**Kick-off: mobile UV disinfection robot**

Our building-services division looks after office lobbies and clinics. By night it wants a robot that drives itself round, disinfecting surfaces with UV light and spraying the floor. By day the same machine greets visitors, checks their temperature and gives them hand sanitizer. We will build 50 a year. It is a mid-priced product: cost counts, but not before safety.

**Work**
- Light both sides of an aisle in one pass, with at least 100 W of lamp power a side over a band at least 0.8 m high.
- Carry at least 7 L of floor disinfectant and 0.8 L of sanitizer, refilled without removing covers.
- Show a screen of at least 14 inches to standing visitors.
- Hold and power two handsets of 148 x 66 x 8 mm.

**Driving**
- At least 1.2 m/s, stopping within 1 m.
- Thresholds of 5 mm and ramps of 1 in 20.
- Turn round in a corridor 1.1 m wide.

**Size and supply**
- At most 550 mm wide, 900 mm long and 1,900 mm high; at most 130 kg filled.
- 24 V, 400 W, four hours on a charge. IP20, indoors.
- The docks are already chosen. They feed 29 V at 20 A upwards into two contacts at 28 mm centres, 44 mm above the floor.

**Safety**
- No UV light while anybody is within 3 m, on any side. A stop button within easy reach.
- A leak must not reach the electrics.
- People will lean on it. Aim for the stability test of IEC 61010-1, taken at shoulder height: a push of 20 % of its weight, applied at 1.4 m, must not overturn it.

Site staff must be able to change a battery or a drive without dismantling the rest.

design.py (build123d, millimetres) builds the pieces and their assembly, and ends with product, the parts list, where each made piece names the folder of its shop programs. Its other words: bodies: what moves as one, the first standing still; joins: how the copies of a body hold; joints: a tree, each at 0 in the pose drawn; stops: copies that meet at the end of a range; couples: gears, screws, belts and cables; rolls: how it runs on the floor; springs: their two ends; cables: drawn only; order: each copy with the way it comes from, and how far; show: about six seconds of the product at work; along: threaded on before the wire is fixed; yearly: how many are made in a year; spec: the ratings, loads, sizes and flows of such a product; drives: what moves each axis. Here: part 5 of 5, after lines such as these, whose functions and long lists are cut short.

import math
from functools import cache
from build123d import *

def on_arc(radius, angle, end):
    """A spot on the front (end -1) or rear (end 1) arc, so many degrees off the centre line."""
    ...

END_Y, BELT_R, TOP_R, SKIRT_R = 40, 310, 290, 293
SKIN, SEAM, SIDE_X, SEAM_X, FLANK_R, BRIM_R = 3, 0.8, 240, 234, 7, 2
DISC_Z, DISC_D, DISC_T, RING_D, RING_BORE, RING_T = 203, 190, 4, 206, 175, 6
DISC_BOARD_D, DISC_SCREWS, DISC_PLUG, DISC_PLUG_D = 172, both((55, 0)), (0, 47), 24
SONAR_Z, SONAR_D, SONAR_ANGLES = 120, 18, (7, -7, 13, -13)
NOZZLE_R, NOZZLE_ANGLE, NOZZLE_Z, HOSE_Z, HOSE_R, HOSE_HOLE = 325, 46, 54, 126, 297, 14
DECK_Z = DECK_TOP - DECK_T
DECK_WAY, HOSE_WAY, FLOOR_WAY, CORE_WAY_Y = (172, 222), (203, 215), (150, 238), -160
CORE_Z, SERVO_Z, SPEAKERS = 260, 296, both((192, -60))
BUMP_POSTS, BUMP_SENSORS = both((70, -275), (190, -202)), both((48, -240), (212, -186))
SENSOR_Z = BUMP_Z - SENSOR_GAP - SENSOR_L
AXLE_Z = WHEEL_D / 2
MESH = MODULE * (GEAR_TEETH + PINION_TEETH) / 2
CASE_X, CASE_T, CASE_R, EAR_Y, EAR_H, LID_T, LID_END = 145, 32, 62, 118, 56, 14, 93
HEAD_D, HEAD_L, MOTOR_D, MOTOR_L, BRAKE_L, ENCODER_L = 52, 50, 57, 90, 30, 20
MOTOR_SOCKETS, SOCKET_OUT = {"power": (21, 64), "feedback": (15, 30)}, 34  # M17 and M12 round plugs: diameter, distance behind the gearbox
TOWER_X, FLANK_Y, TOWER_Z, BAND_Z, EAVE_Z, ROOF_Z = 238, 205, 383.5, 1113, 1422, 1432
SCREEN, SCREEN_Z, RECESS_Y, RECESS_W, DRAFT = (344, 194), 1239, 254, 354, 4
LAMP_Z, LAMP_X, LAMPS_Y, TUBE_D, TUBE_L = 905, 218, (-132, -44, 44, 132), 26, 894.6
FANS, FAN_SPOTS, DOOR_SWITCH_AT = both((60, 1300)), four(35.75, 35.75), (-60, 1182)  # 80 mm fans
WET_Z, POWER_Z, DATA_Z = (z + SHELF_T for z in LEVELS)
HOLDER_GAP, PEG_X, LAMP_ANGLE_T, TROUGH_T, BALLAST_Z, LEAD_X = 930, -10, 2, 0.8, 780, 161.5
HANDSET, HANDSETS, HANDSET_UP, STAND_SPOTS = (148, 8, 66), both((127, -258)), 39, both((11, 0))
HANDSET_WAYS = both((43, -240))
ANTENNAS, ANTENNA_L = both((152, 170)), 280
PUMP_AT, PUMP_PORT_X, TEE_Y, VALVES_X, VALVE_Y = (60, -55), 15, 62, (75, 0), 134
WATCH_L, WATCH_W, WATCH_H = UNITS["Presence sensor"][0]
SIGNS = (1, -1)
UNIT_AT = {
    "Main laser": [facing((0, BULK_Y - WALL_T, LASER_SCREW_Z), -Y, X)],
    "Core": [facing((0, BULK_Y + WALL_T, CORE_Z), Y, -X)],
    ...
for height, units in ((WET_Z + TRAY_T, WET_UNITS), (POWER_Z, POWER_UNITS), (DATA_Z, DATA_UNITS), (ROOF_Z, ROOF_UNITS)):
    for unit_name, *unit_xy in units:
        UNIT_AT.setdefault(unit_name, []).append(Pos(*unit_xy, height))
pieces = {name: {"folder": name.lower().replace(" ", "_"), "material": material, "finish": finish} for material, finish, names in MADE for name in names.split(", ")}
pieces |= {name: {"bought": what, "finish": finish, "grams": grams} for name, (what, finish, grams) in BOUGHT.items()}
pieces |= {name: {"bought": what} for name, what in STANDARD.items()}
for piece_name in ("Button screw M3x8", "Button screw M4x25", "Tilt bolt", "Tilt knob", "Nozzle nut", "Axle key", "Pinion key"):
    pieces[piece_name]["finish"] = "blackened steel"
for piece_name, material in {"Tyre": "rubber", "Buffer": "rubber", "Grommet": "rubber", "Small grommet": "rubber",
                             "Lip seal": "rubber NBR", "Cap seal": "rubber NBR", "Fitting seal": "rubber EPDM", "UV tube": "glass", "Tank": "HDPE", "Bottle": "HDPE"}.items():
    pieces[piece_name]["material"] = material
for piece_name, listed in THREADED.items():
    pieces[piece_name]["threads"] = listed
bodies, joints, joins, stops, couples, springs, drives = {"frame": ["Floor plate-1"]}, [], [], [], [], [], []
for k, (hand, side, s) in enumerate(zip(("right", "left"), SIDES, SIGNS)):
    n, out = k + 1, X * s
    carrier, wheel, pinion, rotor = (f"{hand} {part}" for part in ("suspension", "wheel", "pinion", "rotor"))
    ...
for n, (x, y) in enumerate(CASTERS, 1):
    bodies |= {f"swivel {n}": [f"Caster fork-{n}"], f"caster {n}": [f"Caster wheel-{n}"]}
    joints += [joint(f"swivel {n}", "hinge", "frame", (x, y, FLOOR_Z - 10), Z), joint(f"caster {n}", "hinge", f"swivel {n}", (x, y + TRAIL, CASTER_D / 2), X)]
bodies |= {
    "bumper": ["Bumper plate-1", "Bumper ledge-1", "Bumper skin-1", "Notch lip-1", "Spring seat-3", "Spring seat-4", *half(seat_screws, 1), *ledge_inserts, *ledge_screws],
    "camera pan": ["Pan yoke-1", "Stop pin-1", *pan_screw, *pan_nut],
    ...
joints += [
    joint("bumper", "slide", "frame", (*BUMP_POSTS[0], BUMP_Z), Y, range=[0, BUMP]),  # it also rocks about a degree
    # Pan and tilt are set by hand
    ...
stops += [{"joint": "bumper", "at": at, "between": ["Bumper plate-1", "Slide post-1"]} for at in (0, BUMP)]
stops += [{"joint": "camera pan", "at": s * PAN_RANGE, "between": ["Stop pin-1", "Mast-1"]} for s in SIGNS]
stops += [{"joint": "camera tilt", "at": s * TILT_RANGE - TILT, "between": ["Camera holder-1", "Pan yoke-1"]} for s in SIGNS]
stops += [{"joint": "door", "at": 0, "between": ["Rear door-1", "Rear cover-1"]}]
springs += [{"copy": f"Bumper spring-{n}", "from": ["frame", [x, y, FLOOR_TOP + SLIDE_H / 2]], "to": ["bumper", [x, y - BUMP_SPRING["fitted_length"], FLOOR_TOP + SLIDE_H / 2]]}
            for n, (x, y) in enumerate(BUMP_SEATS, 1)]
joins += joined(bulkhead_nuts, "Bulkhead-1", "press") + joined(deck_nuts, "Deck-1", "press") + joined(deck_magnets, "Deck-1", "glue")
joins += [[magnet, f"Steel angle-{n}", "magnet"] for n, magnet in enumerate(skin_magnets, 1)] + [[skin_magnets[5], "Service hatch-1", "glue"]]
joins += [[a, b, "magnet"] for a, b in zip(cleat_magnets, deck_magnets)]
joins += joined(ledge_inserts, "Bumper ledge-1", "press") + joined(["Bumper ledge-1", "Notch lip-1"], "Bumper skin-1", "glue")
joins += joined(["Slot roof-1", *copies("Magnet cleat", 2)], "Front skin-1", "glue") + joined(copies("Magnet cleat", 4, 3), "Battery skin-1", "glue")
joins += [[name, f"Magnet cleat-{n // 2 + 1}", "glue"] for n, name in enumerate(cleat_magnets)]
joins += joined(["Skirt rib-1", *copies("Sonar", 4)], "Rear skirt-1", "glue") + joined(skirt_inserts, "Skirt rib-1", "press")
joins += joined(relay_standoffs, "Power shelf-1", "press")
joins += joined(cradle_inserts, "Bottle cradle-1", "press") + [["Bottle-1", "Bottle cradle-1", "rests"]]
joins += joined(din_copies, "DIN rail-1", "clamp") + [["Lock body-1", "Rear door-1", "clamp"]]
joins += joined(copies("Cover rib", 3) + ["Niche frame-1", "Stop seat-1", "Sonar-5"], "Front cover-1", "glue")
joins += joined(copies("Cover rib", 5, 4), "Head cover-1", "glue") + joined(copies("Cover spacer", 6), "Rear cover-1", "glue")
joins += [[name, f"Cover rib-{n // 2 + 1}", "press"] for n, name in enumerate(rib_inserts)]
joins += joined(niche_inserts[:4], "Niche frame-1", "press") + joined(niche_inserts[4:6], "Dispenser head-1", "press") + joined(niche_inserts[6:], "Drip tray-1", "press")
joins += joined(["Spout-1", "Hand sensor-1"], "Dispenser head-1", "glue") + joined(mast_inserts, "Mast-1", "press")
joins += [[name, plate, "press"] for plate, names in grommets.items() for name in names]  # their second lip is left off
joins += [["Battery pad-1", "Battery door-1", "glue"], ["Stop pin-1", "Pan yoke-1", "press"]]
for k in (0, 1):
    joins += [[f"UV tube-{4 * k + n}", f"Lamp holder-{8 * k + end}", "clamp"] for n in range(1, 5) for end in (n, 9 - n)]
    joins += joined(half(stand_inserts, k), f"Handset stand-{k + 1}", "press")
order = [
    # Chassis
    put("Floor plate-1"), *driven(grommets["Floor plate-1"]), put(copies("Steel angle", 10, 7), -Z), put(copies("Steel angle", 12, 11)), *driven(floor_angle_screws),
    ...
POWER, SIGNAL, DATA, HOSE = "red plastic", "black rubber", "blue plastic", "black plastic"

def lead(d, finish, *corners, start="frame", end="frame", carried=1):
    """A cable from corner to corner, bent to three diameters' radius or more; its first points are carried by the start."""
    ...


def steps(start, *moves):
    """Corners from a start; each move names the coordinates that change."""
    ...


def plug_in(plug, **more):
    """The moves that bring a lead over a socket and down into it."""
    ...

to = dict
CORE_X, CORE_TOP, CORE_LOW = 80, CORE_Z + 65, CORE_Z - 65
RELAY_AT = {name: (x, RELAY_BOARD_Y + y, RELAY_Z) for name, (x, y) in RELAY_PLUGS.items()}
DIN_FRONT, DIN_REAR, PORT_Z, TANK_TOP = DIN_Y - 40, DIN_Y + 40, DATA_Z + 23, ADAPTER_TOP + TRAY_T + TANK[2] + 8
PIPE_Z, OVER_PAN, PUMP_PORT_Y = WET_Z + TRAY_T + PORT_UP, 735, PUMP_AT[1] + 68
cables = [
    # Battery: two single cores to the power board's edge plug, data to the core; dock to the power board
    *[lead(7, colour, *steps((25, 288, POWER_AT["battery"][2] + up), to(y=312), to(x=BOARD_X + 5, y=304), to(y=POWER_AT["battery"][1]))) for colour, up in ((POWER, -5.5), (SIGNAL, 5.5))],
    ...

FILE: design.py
for hand, s, valve_x in zip(("right", "left"), SIGNS, VALVES_X):
    rise, nozzle = on_arc(HOSE_R, s * NOZZLE_ANGLE, 1), on_arc(NOZZLE_R, s * NOZZLE_ANGLE, 1)
    socket = {name: (s * (CASE_X - LID_T - HEAD_L - behind), s * (MESH + SOCKET_OUT), AXLE_Z) for name, (_, behind) in MOTOR_SOCKETS.items()}
    cables += [
        # Servo drive: phases and brake in one lead, Hall sensors and encoder in another; from the core CAN, and both torque-off channels with their read-back
        *[lead(d, colour, *steps(socket[name], to(y=s * y), to(x=s * 103), to(z=z), to(x=s * 146, y=s * 105), to(y=s * 61)), start=f"{hand} suspension", carried=2)
          for name, d, colour, y, z in (("power", 9, POWER, 130, 281), ("feedback", 6, SIGNAL, 118, 294))],
        lead(4, DATA, *steps((s * CORE_X, -147, 296), to(x=s * 160), to(y=-100, z=316), to(x=s * 152, y=-80), to(y=-61))),
        lead(5, SIGNAL, *steps((s * CORE_X, -147, 289), to(x=s * 160), to(y=-100, z=306), to(x=s * 152, y=-80), to(y=-61))),
        # Core to light disc, speaker, bumper sensors and sonars
        lead(4, SIGNAL, *steps((s * CORE_X, -145, 269), to(x=s * 150), to(x=s * 200, y=-60), to(y=0, z=DISC_Z + DISC_PLUG[1]), to(x=s * SIDE_X))),
        lead(3, SIGNAL, *steps((s * CORE_X, -148, 279), to(x=s * 158), to(x=s * SPEAKERS[0][0], y=-105, z=DECK_Z - 12), to(y=SPEAKERS[0][1] - 25))),
        *[lead(3, SIGNAL, *steps((s * x, y, SENSOR_Z), to(z=112), *past_caster, to(x=s * lane, y=-170), to(z=CORE_LOW)))
          for (x, y), lane, past_caster in zip(BUMP_SENSORS[::2], (14, 24), ([], [to(x=s * 190, y=-158)]))],
        *[lead(4, SIGNAL, (*on_arc(BELT_R - 24, s * a, 1), SONAR_Z), *steps((*on_arc(270, s * a, 1), SONAR_Z), to(x=s * lane, y=240, z=135), to(y=170, z=147), to(y=-158), to(z=CORE_LOW)))
          for a, lane in zip(SONAR_ANGLES[::2], (34, 40))],
        # Fan, handset with its angled plug, antenna
        lead(3, POWER, *steps((s * 100, RECESS_Y - 15, FANS[0][1]), to(x=s * 114), to(z=1190), to(y=-56), *plug_in(RELAY_AT[f"{hand} fan"], z=1100))),
        lead(3, SIGNAL, *steps((s * (HANDSETS[0][0] - HANDSET[0] / 2), HANDSETS[0][1] - 6, ROOF_Z + HANDSET_UP + HANDSET[2] / 2), to(x=s * HANDSET_WAYS[0][0]),
                               to(z=ROOF_Z + 45), to(y=HANDSET_WAYS[0][1], z=ROOF_Z + 14), to(z=1385), to(x=s * 55, y=-150), to(z=PORT_Z), to(y=-120))),
        lead(3, SIGNAL, *steps((s * ANTENNAS[0][0], ANTENNAS[0][1], ROOF_Z - 16), to(z=1398), to(x=55 + s * 25), to(z=1242), to(y=141))),
        # Second contactor to the bank's terminal strip; valve over the pan's rim to the nozzle
        lead(7, POWER, *steps((4 + 8 * s, DIN_FRONT, 1030), to(y=-5), to(x=s * 135, z=1052), to(z=POWER_Z + 20))),
        lead(6, HOSE, *steps((valve_x, VALVE_Y + 26, PIPE_Z), to(y=180), to(z=OVER_PAN), to(x=s * 122, y=HOSE_WAY[1]), to(x=s * HOSE_WAY[0]), to(z=240)),
             (*rise, 180), *[(*at, HOSE_Z + BELT_R - SKIN / 2 - r) for at, r in ((rise, HOSE_R), (nozzle, NOZZLE_R))], (*nozzle, NOZZLE_Z + 22)),
    ]
    for y in LAMPS_Y:
        # A fuse of the strip to each ballast, ballast to both lamp holders
        cables += [lead(4, POWER, *steps((s * 145, y - math.copysign(9, y), POWER_Z + 10), to(x=s * LEAD_X), to(z=BALLAST_Z + 86)))]
        cables += [lead(3, "white plastic", *steps((s * LEAD_X, y, BALLAST_Z + 86 * up), to(z=LAMP_Z + 505 * up), to(x=s * (LAMP_X + PEG_X)), to(z=LAMP_Z + (HOLDER_GAP / 2 + 5) * up)))
                   for up in SIGNS]
for k, seat in enumerate(UNIT_AT["Presence sensor"]):
    # Presence sensor, round the side panel's lip, to the safety relay
    tail, corner = ((seat * Pos(-WATCH_L / 2 - run, 0, WATCH_H / 2)).position for run in (0, 10))
    lane = math.copysign(128 - 6 * (k % 2), tail.X)
    cables += [lead(3, SIGNAL, tail, *steps(corner, to(x=lane), to(y=147 + 4 * (k % 2), z=1280), to(z=1090 - 6 * k), to(x=-68 - 8 * k), to(y=DIN_REAR)))]

product = {
    "name": "Mobile UV disinfection robot",
    "yearly": 50,
    "pieces": pieces, "bodies": bodies, "joins": joins, "joints": joints, "stops": stops, "couples": couples, "springs": springs, "drives": drives,
    "rolls": {"along": [0, -1, 0], "wheels": [["right wheel", "Tyre-1"], ["left wheel", "Tyre-2"], *[[f"caster {n}", f"Caster wheel-{n}"] for n in range(1, 5)]]},
    # Rails, all from the battery (25.6 V, 22 to 30 V; 38 A rated and 64 A at the peak, by 8 mm2 and an XT90 plug) through the power board's fuses:
    #   drives  24 V, 2 x 10 A (23 A peak), fuses 20 A: servo drives; each feeds its motor and brake by one lead, its Hall sensors and encoder by another
    #   lamps   24 V, 11.3 A, fuse 15 A, through a relay on the core's own LAMP output, the fuse block and two contactors in series: eight ballasts, 2.5 A fuse each
    #   tower   24 V, 4.8 A, fuse 7.5 A, through the fuse block: relay board with fans and gel pump; spray pump and valves through the safety relay;
    #           converter, 12 V 5 A for the vision computer, which feeds display, router, switch, cameras, range sensor and handsets
    #   core    24 V, 2 A, fuse 4 A, by diodes from battery or dock, so that a flat battery still charges: both lasers, sonars, bumper sensors, speakers,
    #           operator panel and safety relay; its 12 V and CAN feed the light boards
    #   dock    29 V, 20 A, fuse 25 A, through a relay on the core's CHARGE output: off the dock the contacts are dead
    # Both stop buttons, in series on each channel, and the door switch go to the safety relay, and drop both of its circuits.
    # It hands the stop buttons on to the core on two channels.
    #   lamps   both contactors, which it reads back, close only while the core asks for light, at a standstill, and the four presence sensors have
    #           found nobody for 10 s since the robot stopped; any of them drops the contactors at once
    #   spray   pump and valves are fed while the core's two field-clear outputs are on: nobody in the main laser's warning field or before the sonars,
    #           and the bumper free. The presence sensors see the robot's own travel, and have no part in this. On a sprayed floor the core keeps to 0.5 m/s
    # The main laser's two stop outputs go to the core's safety controller, and the scans of both lasers to its navigation computer.
    # On stop button, laser, bumper or the sonar below the drip tray the core ramps the drives down at 1.5 m/s2, then cuts both torque-off channels of each,
    # and the brakes fall in. Down the ramps in its map it brakes at 1.0 m/s2 and keeps to 1.2 m/s.
    # The drives keep their supply, so the encoders count on, and the panel's release button lifts the brakes even with the stop button pressed.
    # On and off work the battery's own switch through the core. Hand, level and leak sensors go to the relay board; a leak stops the spray pump.
    "cables": cables,
    "order": order,
    "show": [{"move": {"roll": 500}, "seconds": 1.5},
             {"move": {"camera pan": 45, "camera tilt": 12}, "seconds": 0.8},
             {"move": {"camera pan": 0, "camera tilt": 0}, "seconds": 0.7},
             {"move": {"roll": 1100}, "seconds": 1.8},
             {"light": True, "seconds": 1.5}],
    "spec": {"size": [500, 815, 1712], "grams": 118000, "volts": 24, "watts": 400, "ip": 20, "run_hours": 4,
             "flows": [{"of": "water", "bar": 6, "in": [60, -95, TANK_TOP - 12], "out": [*on_arc(NOZZLE_R, NOZZLE_ANGLE, 1), NOZZLE_Z - 10]}]},
}
